Gardeners, vine growers and nursery hands cut green shoots and thin branches all day with one hand, while the other holds the plant. They need plain, durable one-handed pruning shears that leave a clean wound on living wood, reopen by themselves and can be locked shut. No edge may stand exposed when the tool is put away.

The shears work in rain, sap and soil, and are wiped and oiled by their owner. He must also be able to take up wear and take the cutting parts asunder with ordinary spanners. Locked shut, the tool goes into a belt holster that users already own, 220 x 60 x 25 mm inside. The grip must suit a palm about 80 mm wide.

The maker is a small edge-tool works. Its bevel grinder tilts no further than 60 degrees, and a piece can be hardened only once, over one unbroken zone.

| Need | Target or limit |
|---|---|
| Yearly volume | 30,000 |
| Cost at the works | at most 9 euros |
| Size, shut and locked | fits the holster, 220 x 60 x 25 mm |
| Mass | at most 260 g |
| Cutting force on a 10 mm green branch set deep in the jaws | at least 650 N from a 200 N squeeze |
| Jaws blocked by something hard | 400 N squeeze without visible bending |
| Closing the empty tool | at most 10 N at the grip; reopens unaided |
| Working the lock | one thumb, at most 10 N |
| Life | 100,000 cuts |

**Design reasoning**

**1. What the squeeze does to the tool**

A 10 mm branch set deep sits about 25 mm from the pivot, and the middle of the palm about 95 mm from it on the other side. A 200 N squeeze then gives 200 x 95 / 25 = 760 N at the wood. With the hand at 80 mm it would give 640 N, which is too little. The pivot carries the sum, 960 N, and 1,920 N when the jaws are blocked under 400 N.

**2. Two edges that pass, not one that lands**

An anvil jaw needs no side fit, but it ends each cut by pressing the last bark against a flat. The brief wants a clean wound, so a blade passes a hook.

- The blade's edge is one arc of 50.5 mm radius with a 19 degree bevel. On a 4 mm jaw that bevel is 4 / tan 19 = 11.6 mm wide.
- The hook's edge is hollow, 42.3 mm in radius, to keep the branch from sliding out. Its edge angle is 60 degrees, as steep as the grinder goes.
- The jaws swing 56.5 degrees. Fully open, the edges stand about 14 mm apart at 25 mm from the pivot, enough for the branch.
- Shut, the hook's back reaches about 2 mm past the blade's edge, and 0.5 mm past its point, and covers it.
- A blade that ran to a sharp point would leave about 6 mm of the hook's blunter edge bare past its spine. So the blade stays wide to a blunt nose, which reaches about 1.5 mm past that edge. It goes less easily between shoots.

**3. Jaw and handle in one piece**

Levers cut from 4 mm plate would be cheap. But over an 80 mm palm, 200 N on a 4 mm edge is 0.63 N/mm2, against 0.17 on a grip 15 mm wide. Plate would need grip covers, with their own tooling and fitting. The cost limit decides for two one-piece levers without covers, in O1 tool steel, which takes an edge.

The grips have a round back and a hollow inner side of 6 mm radius. The hollow takes out roughly 50 g from the pair; without it the tool would weigh nearly 290 g, which is too much.

Behind the pivot each lever thickens to a cheek 8 mm thick, as much as both jaws. The cheeks' faces meet to end the cut. The ground back of the blade meets a step on the hook's cheek to end the opening.

The neck is the weakest section, with a modulus of about 77 mm3. At 400 N it sees 400 x 85 / 77 = 440 MPa. So the single hardened zone runs from the jaw through the neck to 60 mm behind the pivot, as a hard skin on a tough core. The grip stays soft.

**4. A pivot that can be adjusted and then locked**

A rivet would be cheapest, but its wear could not be taken up. A bolt through two plain holes fails too: a plain nut tight enough to stay would clamp the joint.

So the bolt screws into the hook half. It is turned in until the edges rub, then locked by a nut at 12 N m. The 7.95 mm shank carries the blade over 3.3 mm: 1,920 / (7.95 x 3.3) = 73 MPa of bearing pressure. A counterbore 0.5 mm deep in the hook half takes the thread's run-out and leaves 0.3 mm for wear.

The stack is 5.5 (head) + 1 (washer) + 8 (jaws) + 5.5 (nut) + 1 (bolt end) = 21 mm. Jaws 6 mm thick would fill the 25 mm holster.

**5. Edges that stay in touch**

With 0.01 mm of play under a 13.5 mm washer, the blade can rock 0.01 x 61 / 13.5 = 0.045 mm at its tip. The hook's face is therefore set toward the blade, by 0.1 mm at its point. The edges are sprung together where they cross.

**6. Reopening against that rub**

A compression spring between the cheeks would have to shorten from 34 to 16 mm while its ends tilt by 56.5 degrees, and would bow. A V-shaped wire spring with its coil between the grips is wound by only 21 degrees.

It has 2 mm wire and 3.4 turns, at about 20 N mm per degree. Fitted with 20 degrees of preload, it opens the jaws with about 120 N mm when open and 345 when shut. I estimate the rub at 100 N mm. Wire of 1.8 mm has 0.66 of the stiffness and would give only about 80 when open.

The hooked tips sit in blind slots 5 x 2.3 mm. There they can rock by 39 degrees but hardly lean.

**7. A lock that stays out of the way**

A loose loop round the handle ends would be some 45 mm across and would hang in the fingers at work. Instead a latch is hinged at the end of the hook handle, which is nearly 8 mm longer than the other. Its claw swings over the flared tip of the blade handle.

Folded between the grips, the latch would leave only about 6 mm to the other grip, where a finger could be pinched. So a horn on each of the bracket's ears stops it 34 degrees past the locked position, and in work it rests swung out past the handle's end.

A leaf spring presses with about 25 N on one of two flats on the latch's heel: locked or swung out. The wire spring pushes the tip about 1.1 mm into the claw's hollow, so a squeeze frees it.

**Making at 30,000 a year**

- *Both halves:* drop-forged, since the volume pays for dies. The parting runs through the handle's middle, with 5 degrees of draft on the jaws and 7 on the grips' inner sides. The hollow is an undercut to the dies, so it is milled, with the joint faces, stops and spring slots. The bevels are roughed before hardening, so that the last grind stays within the hard skin. Blade about 57 HRC, hook about 52. Blackened, then ground bright and oiled.
- *Bolt:* 23MnB4, cold-headed, thread rolled, hardened, shank ground, nickel-plated.
- *Washer:* brass C260, punched.
- *Wire spring:* spring steel, coiled on a wire former and blackened.
- *Latch:* C45, forged, drilled, hardened, tang ground.
- *Bracket:* DC01 sheet, progressive die, case-hardened.
- *Leaf spring:* blanked and bent from hard strip.
- *Three rivets:* C10C, cold-headed.
- *Bought:* DIN 934 nut, M7 x 0.75.

**Assembly**

1. Rivet the bracket into its seat in the hook handle.
2. Pass the leaf spring through the bracket and rivet its foot.
3. Press the latch, swung out, onto the leaf, insert the hinge rivet and peen it.
4. Oil the joint; lay on the blade half and the washer.
5. Screw in the bolt until the edges rub, hold it, and tighten the nut.
6. Pinch the wire spring's legs and let the tips into their slots.

**Check against the brief**

The model that follows still lacks one change, the deeper claw called for under the weak spots; it holds up the release.

| Target | Verdict |
|---|---|
| 30,000 a year | Dies, strip tools and headed parts suit it |
| 9 euros | Not shown: forging, milling, hardening and grinding must be costed before release; served by one-piece levers without covers, a standard nut and a riveted latch |
| Holster | Met: 200 x 52 x 21 mm |
| 260 g | Met: about 237 g |
| 650 N | Met: 760 N at 25 mm; 720 N with the hand centred at 90 mm |
| Palm 80 mm wide | Just met in length: centred at 90 mm, it reaches the end of the shorter grip at 130 mm. Not shown for the span of the open grips |
| 400 N, jaws blocked | To be tested; the neck's soft core sees about 380 of its 420 MPa |
| 10 N to close, reopens | To be tested; (345 + 100) / 95 = 4.7 N at most |
| 10 N on the lock | To be tested; about 4 N estimated |
| 100,000 cuts | To be tested; the wire spring sees about 1,330 MPa on the inside of its coil when shut, so a wire grade must first be named and its fatigue strength checked |
| No exposed edge | Met while locked: the hook's back covers the blade's edge, and the blade's wide nose covers the hook's. Missed after a fall that opens the latch |
| Ordinary spanners | Met: 10 and 11 mm |
| Clean wound | To be tested on green wood; the passing edges are sprung together for it |

Weak spots, of which the reopening, the span, the swung-out latch and the fall stay open:

- Near the open stop the spring exceeds the rub by only about a fifth. That rub is an estimate, and sap adds to it: it must be measured on sticky jaws, and the spring made stiffer if they hang.
- A branch at the jaw tips, 60 mm out, gets only about 317 N.
- Fully open, the grips' backs are about 124 mm apart at mid-palm, wide for a small hand. Users with an 80 mm palm must try it; if their fingers fall short, the stroke has to shrink.
- Shut, with the latch swung out, about 14 mm stays free beside its hinge, still to be tried with gloved fingers, and the claw may catch on twigs. If fingers or twigs do get caught, the latch needs another resting place.
- A fall of more than about 0.4 m onto the handle ends may open the latch, and the jaws then spring open: the need for a tool that stays locked shut is missed. The claw's hollow must be deepened and end in a steep lip, with a shoulder to match on the blade handle's tip, so that a jolt cannot ride the claw off. How deep and how steep has to be worked out, since freeing it will take a longer squeeze, and drops from hand and belt height must show that it holds.
- The hook half keeps only 3.5 mm of thread, half its diameter, and the thread is hardened with the neck.
- The bright edges rust unless oiled.

design.py (build123d, millimetres) builds the pieces and their assembly, and ends with product, the parts list, where each made piece names the folder of its shop programs. Its other words: bodies: what moves as one, the first standing still; joins: how the copies of a body hold; joints: a tree, each at 0 in the pose drawn; holds_by: the pair that keeps a setting, or hand, or load; flexible: thin and springy; stops: copies that meet at the end of a range; springs: their two ends; order: each copy with the way it comes from, and how far; show: about six seconds of the product at work; stands: false if it is held, hung or bolted down; set: formed after fitting; bends: pressed aside as the other moves; yearly: how many are made in a year; spec: the ratings, loads, sizes and flows of such a product.

FILE: design.py
"""Forged bypass pruning shears, 200 mm, with a wire spring and an end latch."""
from functools import cache
from math import acos, asin, atan2, cos, degrees, dist, radians, sin, sqrt, tan

from build123d import *


# Each half is drawn about its pivot: x toward the handle's end, y toward the handle's back, z = 0 the joint face.
STROKE = 56.5  # from the open stop to the closed stop
JAW_T = 4
HARD_TO = 60  # jaw, neck and shoulder have a hardened skin on a tough core; the grip beyond stays soft
DRAFT, GRIP_DRAFT = 5, 7
SKIN = 0.3  # left on the forging where a face or an edge is ground
FLOOR_R = 0.5  # milled floors have round corners
PLAY = 0.005  # on each side of the blade; the bolt is turned in until the edges rub, and locked

# Cheeks: their faces y = 0 are the closed stop
STOP_X, STOP_R, NOTCH_X, NOTCH_Y, NOTCH_R = 11, 2, 15, 2.8, 7
RELIEF_W, RELIEF = 3, 0.3  # a groove at the foot of the step, where the wheel runs out
RUN_OUT_X, RUN_OUT = 30, 7  # where the ground flat starts to climb the handle, and its angle
# The wire spring's seat is a slot, in which its tip can rock but not lean, and whose outer wall overhangs it
SEAT_AT, SEAT_ANGLE = (19.4, 7.8, 1.7), -55  # the middle of its floor, and the way that it opens
SEAT_L, SEAT_W, SEAT_R = 5, 2.3, 1

# Jaws: the hook's face is set toward the blade, so that the edges are sprung together where they cross
SET, SET_X = 0.1, -13  # at the hook's point, and where it starts
BACK_R = 11.3  # from the pivot to the straight back of each jaw
BLADE_BACK, HOOK_BACK = -85.5, -76  # the way that each back faces
STEP_GAP = 0.6  # the hook's back, as forged, stands off the blade's step
BACK_SKIN = 0.4  # the blade's back is the open stop, and is ground square by so much
WAIST, WAIST_R = (4.5, 8.7), 8  # where the handle's back sweeps into the jaw
BLADE_CENTRE, BLADE_R, BLADE_BEVEL = (-24, -36.6), 50.5, 19  # the edge is one arc
BLADE_HEEL, BLADE_TIP = 73.5, 137  # angles about the arc's centre; the plunge at the heel is square
BLADE_BACK_ENDS, BLADE_BACK_ROUND = (-11.5, 2.7), 16
BLADE_SPINE, BLADE_THROAT = (-39, -7.4), (-2.3, 11.2)
BLADE_NOSE = [(-61.8, -7.9), (-60.9, -8.7)]  # blunt, and wide enough to cover the hook's edge when shut
HOOK_CENTRE, HOOK_R, HOOK_HEEL, HOOK_TIP = (-31.5, 37.5), 42.3, -64, -134.5
HOOK_BACK_ENDS, HOOK_BACK_ROUND = (-16, 4.5), 11
HOOK_NOSE = [(-62.3, 7), (-61.5, 0.5)]
HOOK_SPUR = (-5.5, 11.3)  # under the blade
HOOK_BEVEL = 60

# Handles: inner side, back, half width and depth of the round back, fanning round the shoulder ...
SHOULDER = [((17.5, -7), (-1.5, 9.9), 4.4, 2), ((20, -3.5), (4.3, 9.8), 4.4, 2.8), ((21.6, 0.5), (9.2, 12.1), 4.4, 4),
            ((22.8, 5.7), (14.8, 16), 4.4, 6), ((24.7, 9.8), (20, 19.5), 4.4, 7.5), ((27.8, 13), (24.8, 22.4), 4.4, 8),
            ((31.4, 14.9), (30.2, 24.8), 4.5, 8.2), ((36.5, 15.6), (36.5, 26), 5, 8.5), ((43, 14.9), (43.5, 25.4), 5.7, 8.5)]
# ... and along the grip: x, inner side, back, half width
BLADE_GRIP = ((54, 12.6, 23.2, 6.7), (67, 10.3, 20.5, 7.3), (81, 8.9, 18.7, 7.5), (95, 8.5, 17.9, 7.5), (107, 8.8, 18.1, 7.5),
              (115, 10, 18.5, 7.2), (121, 12.1, 18.9, 6.3), (126, 14.9, 19.4, 4.6), (129, 17.4, 20, 2.5), (130, 18.7, 19.9, 1))  # a flared tip holds the claw
HOOK_GRIP = ((54, 13.2, 23.3, 6.7), (67, 11.4, 21.3, 7.3), (81, 11, 20.8, 7.5), (95, 11.2, 21.2, 7.5), (107, 12, 22.4, 7.5),
             (118, 13.3, 24.2, 7.5), (127, 15, 25.7, 7.5), (132.5, 16.5, 25.4, 6.5), (136, 17.7, 23.7, 4.4), (137.7, 18.5, 21, 1.8))
FLUTE_R, FLUTE_LEAD_R, FLUTE_LEAD = 6, 12, 60  # the hollow of the inner side and the arcs on which it runs out
BLADE_FLUTE = [(45, 12.4), (90, 9.2), (128, 8.9)]
HOOK_FLUTE = [(45, 12.4), (100, 9.3), (123, 10.5)]

# Pivot
THREAD, PITCH = 7, 0.75  # M7 fine, for a DIN 934 nut
NUT_FLATS, NUT_H = 11, 5.5  # it is locked with 12 Nm
BORE, SHANK_D, SHANK_L, BOLT_L = 8, 7.95, 4.3, 15.5  # the shank passes the washer and carries the blade; the run-out of the thread follows
SOCKET = 0.5  # the hook is counterbored so deep for that run-out, with 0.3 left to take up wear, and keeps 3.5 of thread
HEAD_D, HEAD_H, HEAD_SIDE, HEAD_TOP_D, HEAD_DOME_R = 12.5, 5.5, 2, 6.5, 7.5
HEAD_FLATS, HEAD_TURN = 10, 23  # for a 10 mm spanner
WASHER_D, WASHER_BORE, WASHER_T = 13.5, 8.2, 1

# Wire spring
WIRE = 2
COIL_R, COIL_RISE, COIL_AT = 5, 7.7, 62.5
COIL_TURNS = 3
TIP_L, TIP_BEND, TIP_R = 2, 65, 2.5  # the tips are hooked outward into their seats
TIP_IN_SEAT = (0.8, 1.5, -0.1)  # from the middle of the floor
SPRING_PRELOAD = 20  # degrees; closing winds the coil by 21 more

# Latch, in the hook half's frame
HINGE = (129, 5.7)
LEAF_RISE = 9  # the leaf's slope, and so the swung-out latch's
HEEL, HEEL_DETENT = 4, 80  # from the hinge to each flat of the heel; the middle flat draws the claw onto the handle
HEEL_R = (1.2, 0.8)  # its corners at the back and at the belly
TANG_T, TANG_L, BELLY_X, BELLY_R = 4.8, 14, -8, 10
LUG = ((-3.7, -3.7), (-6.3, 3.7))  # a shoulder on the tang, which meets the ears' horns at one end of the swing and the ears at the other
CLAW = [((-11.5, 1.8), (-11.5, -3.6), 1.9), ((-14, 2.3), (-14, -6.5), 3.3), ((-17, 0.3), (-16.7, -8.2), 3.9), ((-20.3, -3.5), (-19.8, -9.8), 4),
        ((-23, -6.8), (-23, -11.8), 4), ((-25, -8), (-26.7, -12.2), 3.8), ((-26.2, -7), (-29.2, -9.1), 3.5),
        ((-26.6, -5), (-29.1, -5), 2.9), ((-26.5, -3.2), (-28.3, -2.9), 2), ((-26.4, -2.2), (-27.3, -2), 1)]  # inner side, back, half width
LATCH_ENDS = (-130, 8)  # its stops, counted from swung out: the first keeps it from folding between the grips
LATCH_OVER, LATCH_LOCK = -93, -96  # over the handle's tip, locked
LOCK_GAP = 0.5  # degrees that the handles open into the claw
BRACKET_T, BRACKET_GAP, BRACKET_L, BRACKET_BEND_R, EAR_R = 1.2, 5.2, 10, 0.6, 4.7
BRACKET_AT = (126.5, 21.5)  # the middle of its seat
LEAF_T, LEAF_W, LEAF_TIP_W, LEAF_BEND_R, LEAF_END_R, LEAF_TIP = 1.2, 6, 4.4, 5, 2, 7.2
LEAF_AT, LEAF_TAIL, LEAF_PRELOAD = (80, 16.9), 4.5, 5.5  # its rivet on its seat; it presses the heel with 25 N
LEAF_SEAT = (92.5, 35)  # middle and length
SEAT_PLAY, SEAT_CORNER = 0.2, 2
PIN_D, PIN_TAIL_D, PIN_HEAD_D, PIN_HEAD_H, PEEN_D, PEEN_H = 3, 2.2, 4.7, 1.2, 3.4, 0.7  # the hinge rivet
RIVET_D, RIVET_GRIP, RIVET_HEAD_D, RIVET_HEAD_H, RIVET_SINK = 2.5, 5, 3.9, 1, 3.8  # the two sunk rivets of bracket and leaf
RIVET_PLAY, SINK_LEAD = 0.1, 0.7  # the countersinks start outside the round back

HOOK_POSE = 20


def polar(r, angle, origin=(0, 0)):
    return Vector(origin) + Vector(r, 0).rotate(Axis.Z, angle)


def on_back(facing, along, off=0):
    """A point on a line that lies BACK_R + off from the pivot and faces that way."""
    return Vector(BACK_R + off, along).rotate(Axis.Z, facing)


# Sizes that follow from those above
BLADE_STEP, HOOK_STEP = (-HOOK_BACK - STROKE, STEP_GAP), (-BLADE_BACK - STROKE, 0)  # the way from the pivot to each step, and its gap
SET_SLOPE = SET / (SET_X - HOOK_NOSE[0][0])
THREAD_END = SHANK_L + 1.2 * PITCH
JOINT_Z = BOLT_L - JAW_T - WASHER_T - 2 * PLAY
BRACKET_W = BRACKET_GAP + 2 * BRACKET_T
HORN_FACE = LUG[1][1] - BRACKET_GAP / 2 * tan(radians(DRAFT))  # where the latch's drafted shoulder meets the horns
EYE = Vector(HINGE) - Vector(BRACKET_AT)
ON_HEEL = polar(HEEL, 90 - LEAF_RISE, HINGE) - Vector(LEAF_AT)
LEAF_ARM = (-LEAF_T - ON_HEEL.Y) / sin(radians(LEAF_RISE))
LEAF_KNEE = ON_HEEL.X - LEAF_ARM * cos(radians(LEAF_RISE))
LATCH_SEATS = [(*BRACKET_AT, BRACKET_L + 2 * SEAT_CORNER, BRACKET_W + SEAT_PLAY),  # x, floor, length, width
               (LEAF_SEAT[0], LEAF_AT[1], LEAF_SEAT[1], LEAF_W + 2 * FLOOR_R + SEAT_PLAY)]
RIVETS = [(BRACKET_AT[0], BRACKET_AT[1] - BRACKET_T), (LEAF_AT[0], LEAF_AT[1] - LEAF_T)]
PIN_SHOULDER = BRACKET_W - BRACKET_T
PIN_BODY = [(0, PIN_HEAD_H), (PIN_HEAD_D / 4, PIN_HEAD_H), (PIN_HEAD_D / 2, PIN_HEAD_H / 3), (PIN_HEAD_D / 2, 0), (PIN_D / 2, 0),
            (PIN_D / 2, -PIN_SHOULDER), (PIN_TAIL_D / 2, -PIN_SHOULDER)]
RIVET_BODY = [(0, RIVET_HEAD_H), (RIVET_HEAD_D / 2 - 0.3, RIVET_HEAD_H), (RIVET_HEAD_D / 2, RIVET_HEAD_H - 0.3), (RIVET_HEAD_D / 2, 0), (RIVET_D / 2, 0)]

SPRING_TIP = (Vector(SEAT_AT) + Vector(TIP_IN_SEAT).rotate(Axis.Z, SEAT_ANGLE)).rotate(Axis.Z, STROKE / 2)
KINK_ALONG = TIP_R * sin(radians(TIP_BEND)) + TIP_L * cos(radians(TIP_BEND))
KINK_OUT = COIL_R + TIP_R * (1 - cos(radians(TIP_BEND))) + TIP_L * sin(radians(TIP_BEND))
REACH = Vector(COIL_AT - SPRING_TIP.X, SPRING_TIP.Y)
LEG_L = sqrt(REACH.length**2 - KINK_OUT**2) - KINK_ALONG
LEG_SPREAD = degrees(atan2(REACH.Y, REACH.X) - asin(KINK_OUT / REACH.length))
LEG_SET = degrees(asin((COIL_RISE / 2 - SPRING_TIP.Z) / (LEG_L + KINK_ALONG)))  # each leg slopes from its end of the coil to its slot
COIL_WRAP = 360 * COIL_TURNS + 180 - 2 * LEG_SPREAD


def d_section(inner, back, half_width, depth):
    """A D that stands across the joint plane: a drafted inner side, two rims and a round back."""
    across = back - inner
    lean, crest, end = half_width * tan(radians(GRIP_DRAFT)), across.length - depth, across.length
    rim = min(0.8, 0.7 * (crest - lean))
    with BuildLine() as section:
        for z in (half_width, -half_width):
            wall = Line((0, 0), Vector(lean, z) * (1 - rim / half_width))
            Bezier(wall @ 1, (lean, z), (lean + rim, z))
            Line((lean + rim, z), (crest, z))
            Bezier((crest, z), (crest + 0.55 * depth, z), (end, 0.55 * z), (end, 0))
    return Plane(inner, x_dir=across, z_dir=across.cross(Vector(0, 0, 1))) * section.wire()


def d_loft(rows):
    """A smooth body through rows of D sections, with one more set between each two."""
    rows = [(Vector(inner), Vector(back), *sizes) for inner, back, *sizes in rows]
    before, after = ([a * 2 - b for a, b in zip(*pair)] for pair in (rows[:2], rows[:-3:-1]))
    padded, fine = [before, *rows, after], [rows[0]]
    for four in zip(padded, padded[1:], padded[2:], padded[3:]):
        fine += [[((b + c) * 9 - a - d) / 16 for a, b, c, d in zip(*four)], four[2]]
    return Solid.make_loft([d_section(*row) for row in fine])


@cache
def handle(grip):
    return d_loft(SHOULDER + [((x, inner), (x, back), half_width, 0.8 * (back - inner)) for x, inner, back, half_width in grip])


def step_line(facing, off):
    """The cheek's step, from outside the handle to beyond the closed stop. The other jaw's back lies along it when open."""
    corner = ((BACK_R + off - NOTCH_Y * sin(radians(facing))) / cos(radians(facing)), NOTCH_Y)
    with BuildLine() as step:
        Line(on_back(facing, 12, off), corner)
        notch = RadiusArc(corner, (NOTCH_X, 0), NOTCH_R)
        JernArc(notch @ 1, notch % 1, NOTCH_R, -15)
    return step.wire()


def flute_path(points):
    """The centre line of the hollow: one long arc that runs out of the metal at both ends."""
    with BuildLine() as path:
        arc = ThreePointArc(*points)
        JernArc(arc @ 0, -(arc % 0), FLUTE_LEAD_R, FLUTE_LEAD)
        JernArc(arc @ 1, arc % 1, FLUTE_LEAD_R, -FLUTE_LEAD)
    return path.wire()


def round_pivot(facing, ends, radius, throat, skin=0):
    """A jaw's outline along its back, round the pivot and through the cheek, to its throat."""
    corners = [*(on_back(facing, end, skin) for end in ends), (NOTCH_X, NOTCH_Y), (NOTCH_X, WAIST[1]), WAIST, throat]
    return FilletPolyline(corners, radius=(radius, 0, 0, WAIST_R), mode=Mode.PRIVATE)


def blade_outline():
    heel, tip = (polar(BLADE_R + SKIN, angle, BLADE_CENTRE) for angle in (BLADE_HEEL, BLADE_TIP))
    with BuildSketch() as jaw:
        with BuildLine():
            add(round_pivot(BLADE_BACK, BLADE_BACK_ENDS, BLADE_BACK_ROUND, BLADE_THROAT, BACK_SKIN))
            Line(BLADE_THROAT, heel)
            RadiusArc(heel, tip, -BLADE_R - SKIN)
            Polyline(tip, *BLADE_NOSE)
            ThreePointArc(BLADE_NOSE[1], BLADE_SPINE, on_back(BLADE_BACK, BLADE_BACK_ENDS[0], BACK_SKIN))
        make_face()
    return jaw.face()


def hook_outline():
    heel, tip = (polar(HOOK_R - SKIN, angle, HOOK_CENTRE) for angle in (HOOK_HEEL, HOOK_TIP))
    with BuildSketch() as jaw:
        with BuildLine():
            add(round_pivot(HOOK_BACK, HOOK_BACK_ENDS, HOOK_BACK_ROUND, HOOK_SPUR))
            TangentArc(heel, HOOK_SPUR, tangent=polar(1, HOOK_HEEL + 90))
            RadiusArc(heel, tip, HOOK_R - SKIN)
            Polyline(tip, *HOOK_NOSE)
            TangentArc(on_back(HOOK_BACK, HOOK_BACK_ENDS[0]), HOOK_NOSE[1], tangent=polar(1, HOOK_BACK - 90))
        make_face()
    return jaw.face()


def pocket(floor, direction):
    """What a corner-radius mill takes out, from this floor outward."""
    with BuildPart() as cut:
        extrude(floor, 12, dir=direction)
        fillet(cut.faces().sort_by(Axis((0, 0, 0), direction))[0].edges(), FLOOR_R)
    return cut.part


def half(outline, grip, flute, step):
    """What both halves share: jaw, cheek and hollow handle, with the ground flats and the spring's seat."""
    with BuildPart() as part:
        add(handle(grip))
        with BuildSketch():  # the joint: the other jaw lies here
            with BuildLine():
                add(line := step_line(*step))
                Polyline(line @ 1, (NOTCH_X, -10), (-5, -10), (-5, 15), line @ 0)
            make_face()
        extrude(amount=-2 * JAW_T, mode=Mode.SUBTRACT)
        extrude(outline, JAW_T + SKIN, dir=(0, 0, 1), taper=DRAFT)
        with BuildSketch(Plane.XY.offset(RELIEF), mode=Mode.PRIVATE) as relief:
            with BuildLine():
                offset(line, RELIEF_W, side=Side.RIGHT)
            make_face()
        add(pocket(relief.sketch, (0, 0, -1)), mode=Mode.SUBTRACT)
        with BuildSketch():  # the closed stop
            with Locations((STOP_X, 0)):
                RectangleRounded(RUN_OUT_X, 15, STOP_R, align=(Align.MIN, Align.MAX))
        extrude(amount=2 * JAW_T, both=True, mode=Mode.SUBTRACT)
        with BuildSketch(Plane.XZ):  # the ground flats
            top = polar(40, RUN_OUT, (RUN_OUT_X, JAW_T))
            Polygon((-70, JAW_T), (RUN_OUT_X, JAW_T), top, (-70, top.Y), align=None)
            mirror(about=Plane.XZ)
        extrude(amount=30, both=True, mode=Mode.SUBTRACT)
        path = flute_path(flute)
        with BuildSketch(Plane(path @ 0, x_dir=(0, 0, 1), z_dir=path % 0)):
            Circle(FLUTE_R)
        sweep(path=path, mode=Mode.SUBTRACT)
        with BuildSketch(Plane(SEAT_AT, x_dir=(0, 0, 1), z_dir=polar(1, SEAT_ANGLE))):  # the spring's seat
            RectangleRounded(SEAT_W, SEAT_L, SEAT_R)
        extrude(amount=12, mode=Mode.SUBTRACT)
    return part.part


def bevel(centre, radius, slope, start, end):
    """The wedge that the wheel takes off along an arc of edge; slope is counted outward from the arc's centre."""
    foot, top = (Vector(radius + z / tan(radians(slope)), z) for z in (-1, JAW_T + 2))
    with BuildPart() as wedge:
        with BuildSketch(Plane(centre, x_dir=polar(1, start), z_dir=polar(1, start - 90))):
            Polygon(foot, top, (foot.X, top.Y), align=None)
        revolve(axis=Axis(centre, (0, 0, 1)), revolution_arc=end - start)
    return wedge.part


def make_blade_half():
    with BuildPart() as blade:
        add(half(blade_outline(), BLADE_GRIP, BLADE_FLUTE, BLADE_STEP))
        add(bevel(BLADE_CENTRE, BLADE_R, -BLADE_BEVEL, BLADE_HEEL, BLADE_TIP + 8), mode=Mode.SUBTRACT)
        with Locations(Location(on_back(BLADE_BACK, 0), BLADE_BACK)):  # the open stop
            Box(1, 4 * BACK_R, 4 * JAW_T, align=(Align.MIN, Align.CENTER, Align.CENTER), mode=Mode.SUBTRACT)
        Hole(BORE / 2)
    return blade.part


def make_hook_half():
    with BuildPart() as jaw_set:
        extrude(hook_outline(), 1, dir=(0, 0, -1), taper=DRAFT)
        split(bisect_by=Plane((SET_X, 0, 0), z_dir=(-SET_SLOPE, 0, 1)))
    with BuildPart() as hook:
        add(half(hook_outline(), HOOK_GRIP, HOOK_FLUTE, HOOK_STEP))
        add(jaw_set)
        add(bevel(HOOK_CENTRE, HOOK_R, HOOK_BEVEL, HOOK_TIP - 5, HOOK_HEEL), mode=Mode.SUBTRACT)
        with Locations(-Plane.XY):
            CounterBoreHole(THREAD / 2, BORE / 2, SOCKET)
        for x, floor, length, width in LATCH_SEATS:
            with BuildSketch(Plane.XZ.offset(-floor), mode=Mode.PRIVATE) as seat:
                with Locations((x, 0)):
                    RectangleRounded(length, width, SEAT_CORNER)
            add(pocket(seat.sketch, (0, -1, 0)), mode=Mode.SUBTRACT)
        with Locations(*[Plane((x, y + RIVET_GRIP + SINK_LEAD, 0), z_dir=(0, 1, 0)) for x, y in RIVETS]):
            CounterSinkHole((RIVET_D + RIVET_PLAY) / 2, RIVET_SINK / 2 + SINK_LEAD, counter_sink_angle=90)
    return hook.part


def make_pivot_bolt():
    with BuildPart() as bolt:
        with BuildSketch(Plane.XZ):
            with BuildLine():
                Polyline((HEAD_TOP_D / 2, HEAD_H), (0, HEAD_H), (0, -BOLT_L), (THREAD / 2 - 0.5, -BOLT_L), (THREAD / 2, 0.5 - BOLT_L),
                         (THREAD / 2, -SHANK_L - 0.1), (SHANK_D / 2, -SHANK_L), (SHANK_D / 2, 0), (HEAD_D / 2, 0), (HEAD_D / 2, HEAD_SIDE))
                RadiusArc((HEAD_D / 2, HEAD_SIDE), (HEAD_TOP_D / 2, HEAD_H), -HEAD_DOME_R)
            make_face()
        revolve()
        Box(2 * HEAD_D, HEAD_FLATS, 4 * BOLT_L, mode=Mode.INTERSECT)
    return bolt.part


def make_washer():
    with BuildPart() as washer:
        with BuildSketch():
            Circle(WASHER_D / 2)
            Circle(WASHER_BORE / 2, mode=Mode.SUBTRACT)
        extrude(amount=WASHER_T)
    return washer.part


def make_lock_nut():
    r = NUT_FLATS / 2
    with BuildPart() as nut:
        with BuildSketch():
            RegularPolygon(r, 6, major_radius=False)
        extrude(amount=NUT_H)
        with BuildSketch(Plane.XZ):
            Polygon((THREAD / 2, 0), (r, 0), (r + 1, 0.8), (r + 1, NUT_H - 0.8), (r, NUT_H), (THREAD / 2, NUT_H), align=None)
        revolve(mode=Mode.INTERSECT)
    return nut.part


def spring_line():
    """The wire, about the coil's middle: the legs point to -x, the first one from the foot of the coil."""
    shares = [k / 90 for k in range(91)]

    def on_leg(side, *point):
        return Vector(point).rotate(Axis.Y, -side * LEG_SET).rotate(Axis.Z, 180 + side * LEG_SPREAD)

    with BuildLine() as wire:
        coil = Spline([polar(COIL_R, LEG_SPREAD - 90 + s * COIL_WRAP, (0, 0, (s - 0.5) * COIL_RISE)) for s in shares],
                      tangents=[on_leg(1, -1, 0), on_leg(-1, 1, 0)], tangent_scalars=[1, 1])
        for root, side in ((coil @ 0, 1), (coil @ 1, -1)):
            knee = root + on_leg(side, LEG_L, 0)
            tip = knee + on_leg(side, KINK_ALONG, side * (KINK_OUT - COIL_R))
            kink = tip - on_leg(side, *polar(TIP_L, side * TIP_BEND))
            Line(root, knee)
            TangentArc(knee, kink, tangent=knee - root)
            Line(kink, tip)
    return wire.wire()


def make_wire_spring():
    path = spring_line()
    with BuildPart() as spring:
        with BuildSketch(Plane(path @ 0, z_dir=path % 0)):
            Circle(WIRE / 2)
        sweep(path=path, is_frenet=True)
    return spring.part

def latch_body(tang_t):
    """Drawn as if folded, with the claw toward the pivot; swung out, the heel's flat at y = -HEEL lies on the leaf."""
    facing = radians(90 - HEEL_DETENT)
    belly, back = (((HEEL - y * sin(facing)) / cos(facing), y) for y in (HEEL, -HEEL))
    with BuildPart() as latch:
        with BuildSketch():
            with BuildLine():
                FilletPolyline((-TANG_L, -HEEL), back, belly, (BELLY_X, HEEL), (-TANG_L, HEEL / 2), radius=(1, *HEEL_R, BELLY_R, 1), close=True)
            make_face()
        extrude(amount=tang_t / 2)
        draft(latch.faces() - latch.faces().filter_by(Plane.XY), Plane.XY, DRAFT)
        mirror(about=Plane.XY)
        with BuildPart() as shoulder:
            with BuildSketch() as plan:
                Polygon((-TANG_L, LUG[0][1]), *LUG, (BELLY_X, LUG[1][1]), (-TANG_L, HEEL / 4), align=None)
                fillet(plan.vertices(), 0.8)
            extrude(amount=BRACKET_W / 2)
            draft(shoulder.faces() - shoulder.faces().filter_by(Plane.XY), Plane.XY, DRAFT)
        add(d_loft([(inner, back, half_width, 0.55 * dist(inner, back)) for inner, back, half_width in CLAW]))
    return latch.part


def make_latch():
    with BuildPart() as latch:
        add(latch_body(TANG_T))
        Hole((PIN_D + RIVET_PLAY) / 2)
    return latch.part

def ear_outline():
    """An ear of the bracket, from the end of its bend round the hinge."""
    feet = [Vector(side * BRACKET_L / 2, -BRACKET_BEND_R - BRACKET_T) for side in (1, -1)]
    ends = [polar(EAR_R, degrees(atan2((foot - EYE).Y, (foot - EYE).X) - side * acos(EAR_R / (foot - EYE).length)), EYE)
            for foot, side in zip(feet, (1, -1))]
    with BuildSketch() as ear:
        with BuildLine():
            Polyline(ends[0], *feet, ends[1])
            ThreePointArc(ends[1], polar(EAR_R, -90, EYE), ends[0])
        make_face()
    return ear.face()


def make_bracket():
    """A U that stands on y = 0, its ears reaching to the hinge."""
    outer = BRACKET_BEND_R + BRACKET_T
    with BuildPart() as bracket:
        with BuildSketch():
            add(ear_outline())
            Rectangle(BRACKET_L, outer, align=(Align.CENTER, Align.MAX))
            with Locations(Pos(EYE) * Rot(Z=LATCH_ENDS[0] + 180 - LEAF_RISE)):  # the horn, in the frame of the latch that it stops
                Polygon((-7.6, HORN_FACE), (-1, HORN_FACE), (0, 8), (-7, 6), (-8, 5), (-8, HORN_FACE + 0.4), align=None)
        extrude(amount=BRACKET_W / 2, both=True)
        fillet(bracket.edges().filter_by(Axis.X).group_by(Axis.Y)[-1], outer)
        with BuildSketch(Plane.YZ):
            with Locations((-BRACKET_T, 0)):
                RectangleRounded(30, BRACKET_GAP, BRACKET_BEND_R, align=(Align.MAX, Align.CENTER))
        extrude(amount=BRACKET_L, both=True, mode=Mode.SUBTRACT)
        for side, d in ((1, PIN_D), (-1, PIN_TAIL_D)):
            with BuildSketch(Pos(EYE)):
                Circle((d + RIVET_PLAY) / 2)
            extrude(amount=side * BRACKET_W, mode=Mode.SUBTRACT)
        with Locations(-Plane.XZ):
            Hole((RIVET_D + RIVET_PLAY) / 2, 2 * BRACKET_T)
    return bracket.part


def make_leaf_spring():
    """Its foot lies on y = 0 with the rivet at the origin; the blade rises to the latch's heel."""
    tip = polar(LEAF_ARM + LEAF_TIP, -LEAF_RISE, (LEAF_KNEE, -LEAF_T))
    with BuildPart() as leaf:
        with BuildSketch():
            with BuildLine():
                top = FilletPolyline((-LEAF_TAIL, -LEAF_T), (LEAF_KNEE, -LEAF_T), tip, radius=LEAF_BEND_R)
                under = FilletPolyline((-LEAF_TAIL, 0), (LEAF_KNEE + LEAF_T * tan(radians(LEAF_RISE / 2)), 0),
                                       polar(LEAF_T, 90 - LEAF_RISE, tip), radius=LEAF_BEND_R + LEAF_T)
                for end in (0, 1):
                    Line(top @ end, under @ end)
            make_face()
        extrude(amount=LEAF_W, both=True)
        with BuildSketch(Plane.XZ) as plan:
            Polygon((-LEAF_TAIL, -LEAF_W / 2), (tip.X, -LEAF_TIP_W / 2), (tip.X, LEAF_TIP_W / 2), (-LEAF_TAIL, LEAF_W / 2), align=None)
            fillet(plan.vertices(), LEAF_END_R)
        extrude(amount=20, both=True, mode=Mode.INTERSECT)
        with Locations(-Plane.XZ):
            Hole((RIVET_D + RIVET_PLAY) / 2, 2 * LEAF_T)
    return leaf.part


def make_hinge_rivet():
    """Its shoulder keeps the ears apart; the tail is peened to a dome."""
    with BuildPart() as rivet:
        with BuildSketch(Plane.XZ):
            with BuildLine():
                Polyline(*PIN_BODY, (PIN_TAIL_D / 2, -BRACKET_W), (PEEN_D / 2, -BRACKET_W))
                TangentArc((0, -BRACKET_W - PEEN_H), (PEEN_D / 2, -BRACKET_W), tangent=(1, 0))
                Line((0, -BRACKET_W - PEEN_H), PIN_BODY[0])
            make_face()
        revolve()
    return rivet.part


def make_fixing_rivet():
    """The tail is peened into the handle's countersink."""
    with BuildPart() as rivet:
        with BuildSketch(Plane.XZ):
            Polygon(*RIVET_BODY, (RIVET_D / 2, (RIVET_SINK - RIVET_D) / 2 - RIVET_GRIP), (RIVET_SINK / 2, -RIVET_GRIP), (0, -RIVET_GRIP), align=None)
        revolve()
    return rivet.part


PIVOT = Pos(Z=JOINT_Z)
HOOK = PIVOT * Rot(Z=HOOK_POSE) * Rot(X=180)
BLADE = PIVOT * Pos(Z=PLAY) * Rot(Z=HOOK_POSE + STROKE)
MIDDLE = PIVOT * Rot(Z=HOOK_POSE + STROKE / 2)

if __name__ == "__main__":
    assembly = Compound(children=[
        HOOK * make_hook_half(),  # Hook half-1
        BLADE * make_blade_half(),  # Blade half-1
        PIVOT * Pos(Z=JAW_T + 2 * PLAY) * make_washer(),  # Washer-1
        Pos(Z=BOLT_L) * Rot(Z=HEAD_TURN) * make_pivot_bolt(),  # Pivot bolt-1
        HOOK * Pos(Z=JAW_T) * make_lock_nut(),  # Lock nut-1
        MIDDLE * Pos(COIL_AT, 0) * make_wire_spring(),  # Wire spring-1
        HOOK * Pos(BRACKET_AT) * make_bracket(),  # Bracket-1
        HOOK * Pos(LEAF_AT) * make_leaf_spring(),  # Leaf spring-1
        HOOK * Pos(HINGE) * Rot(Z=180 - LEAF_RISE) * make_latch(),  # Latch-1
        HOOK * Pos(*HINGE, BRACKET_W / 2) * make_hinge_rivet(),  # Hinge rivet-1
        *[HOOK * Pos(at) * Rot(X=90) * make_fixing_rivet() for at in RIVETS],  # Fixing rivet
    ])


def at(frame, *point):
    return list((frame * Pos(*point)).position)


def way(angle):
    """A direction given in the hook half's frame."""
    return list(polar(1, HOOK_POSE - angle))


UP, DOWN = [0, 0, 1], [0, 0, -1]
BLACK = "blackened steel"
product = {
    "name": "Pruning shears",
    "yearly": 30000,
    "pieces": {
        "Blade half": {"folder": "blade_half", "material": "tool steel O1", "finish": BLACK},
        "Hook half": {"folder": "hook_half", "material": "tool steel O1", "finish": BLACK,
                      "threads": [{"male": False, "d": THREAD, "pitch": PITCH, "from": [0, 0, SOCKET], "to": [0, 0, JAW_T]}]},
        "Pivot bolt": {"folder": "pivot_bolt", "material": "bolt steel 23MnB4", "finish": "nickel",
                       "threads": [{"male": True, "d": THREAD, "pitch": PITCH, "from": [0, 0, -BOLT_L], "to": [0, 0, -THREAD_END]}]},
        "Washer": {"folder": "washer", "material": "brass C260", "finish": "brass"},
        "Lock nut": {"bought": "hexagon nut DIN 934 M7 x 0.75", "finish": "yellow zinc", "material": "steel",
                     "threads": [{"male": False, "d": THREAD, "pitch": PITCH, "from": [0, 0, 0], "to": [0, 0, NUT_H]}]},
        "Wire spring": {"folder": "wire_spring", "material": "spring steel", "finish": BLACK, "flexible": True},
        "Latch": {"folder": "latch", "material": "steel C45", "finish": BLACK},
        "Bracket": {"folder": "bracket", "material": "steel DC01", "finish": BLACK},
        "Leaf spring": {"folder": "leaf_spring", "material": "spring steel", "finish": BLACK, "flexible": True},
        "Hinge rivet": {"folder": "hinge_rivet", "material": "cold-heading steel C10C", "finish": BLACK, "set": True},
        "Fixing rivet": {"folder": "fixing_rivet", "material": "cold-heading steel C10C", "finish": BLACK, "set": True},
    },
    "bodies": {"hook": ["Hook half-1"], "blade": ["Blade half-1"], "latch": ["Latch-1"]},
    "joins": [["Fixing rivet-1", "Hook half-1", "stake"], ["Fixing rivet-2", "Hook half-1", "stake"], ["Hinge rivet-1", "Bracket-1", "stake"]],
    "joints": [
        {"name": "cut", "type": "hinge", "on": "hook", "moves": "blade", "at": at(PIVOT, 0, 0), "axis": DOWN, "range": [0, STROKE]},
        {"name": "latch", "type": "hinge", "on": "hook", "moves": "latch", "at": at(HOOK, *HINGE), "axis": DOWN, "range": list(LATCH_ENDS),
         "holds_by": ["Leaf spring-1", "Latch-1"]},
    ],
    "stops": [{"joint": "cut", "at": angle, "between": ["Blade half-1", "Hook half-1"]} for angle in (0, STROKE)]
    + [{"joint": "latch", "at": angle, "between": ["Latch-1", "Bracket-1"]} for angle in LATCH_ENDS],
    # The coil hangs free of the pivot: the tips rock in their seats, and the whole stroke winds it by 21 degrees
    "springs": [{"copy": "Wire spring-1", "from": ["hook", at(MIDDLE * Rot(X=180), *SPRING_TIP)], "to": ["blade", at(MIDDLE, *SPRING_TIP)]}],
    "bends": [["Leaf spring-1", "Latch-1"]],
    "order": [
        {"put": ["Hook half-1"]},
        {"put": ["Bracket-1"], "from": way(-90), "travel": 25},
        {"put": ["Fixing rivet-1"], "from": way(-90), "travel": 35},
        {"put": ["Leaf spring-1"], "from": way(-90), "travel": 25},
        {"put": ["Fixing rivet-2"], "from": way(-90), "travel": 20},
        {"put": ["Latch-1"], "from": way(-60), "travel": 20},  # swung out, its shoulder clear of the ears
        {"put": ["Hinge rivet-1"], "from": DOWN, "travel": 20},
        {"put": ["Blade half-1"], "from": UP, "travel": 20},
        {"put": ["Washer-1"], "from": UP, "travel": 10},
        {"put": ["Pivot bolt-1"], "from": UP, "travel": 20},
        {"put": ["Lock nut-1"], "from": DOWN, "travel": 15},
        {"put": ["Wire spring-1"], "from": way(-STROKE / 2), "travel": 20},  # its legs are pinched together, and spring into their seats
    ],
    "show": [
        {"move": {"cut": STROKE}, "seconds": 0.9}, {"move": {"cut": 0}, "seconds": 0.6},
        {"move": {"cut": STROKE}, "seconds": 0.9}, {"move": {"cut": 0}, "seconds": 0.6},
        {"move": {"cut": STROKE}, "seconds": 0.9},
        {"move": {"latch": LATCH_OVER}, "seconds": 0.5}, {"move": {"cut": STROKE - LOCK_GAP, "latch": LATCH_LOCK}, "seconds": 0.7},
    ],
    "stands": False,  # it is held in the hand
    "spec": {"size": [None, None, 20], "grams": 237,
             "loads": [{"joint": "cut", "newtons": 200},  # the rated cut
                       {"on": "Blade half-1", "newtons": 400, "way": way(90 - STROKE), "at": at(BLADE, 95, 17.5)}]},  # a hand's full grip, which only closes
}
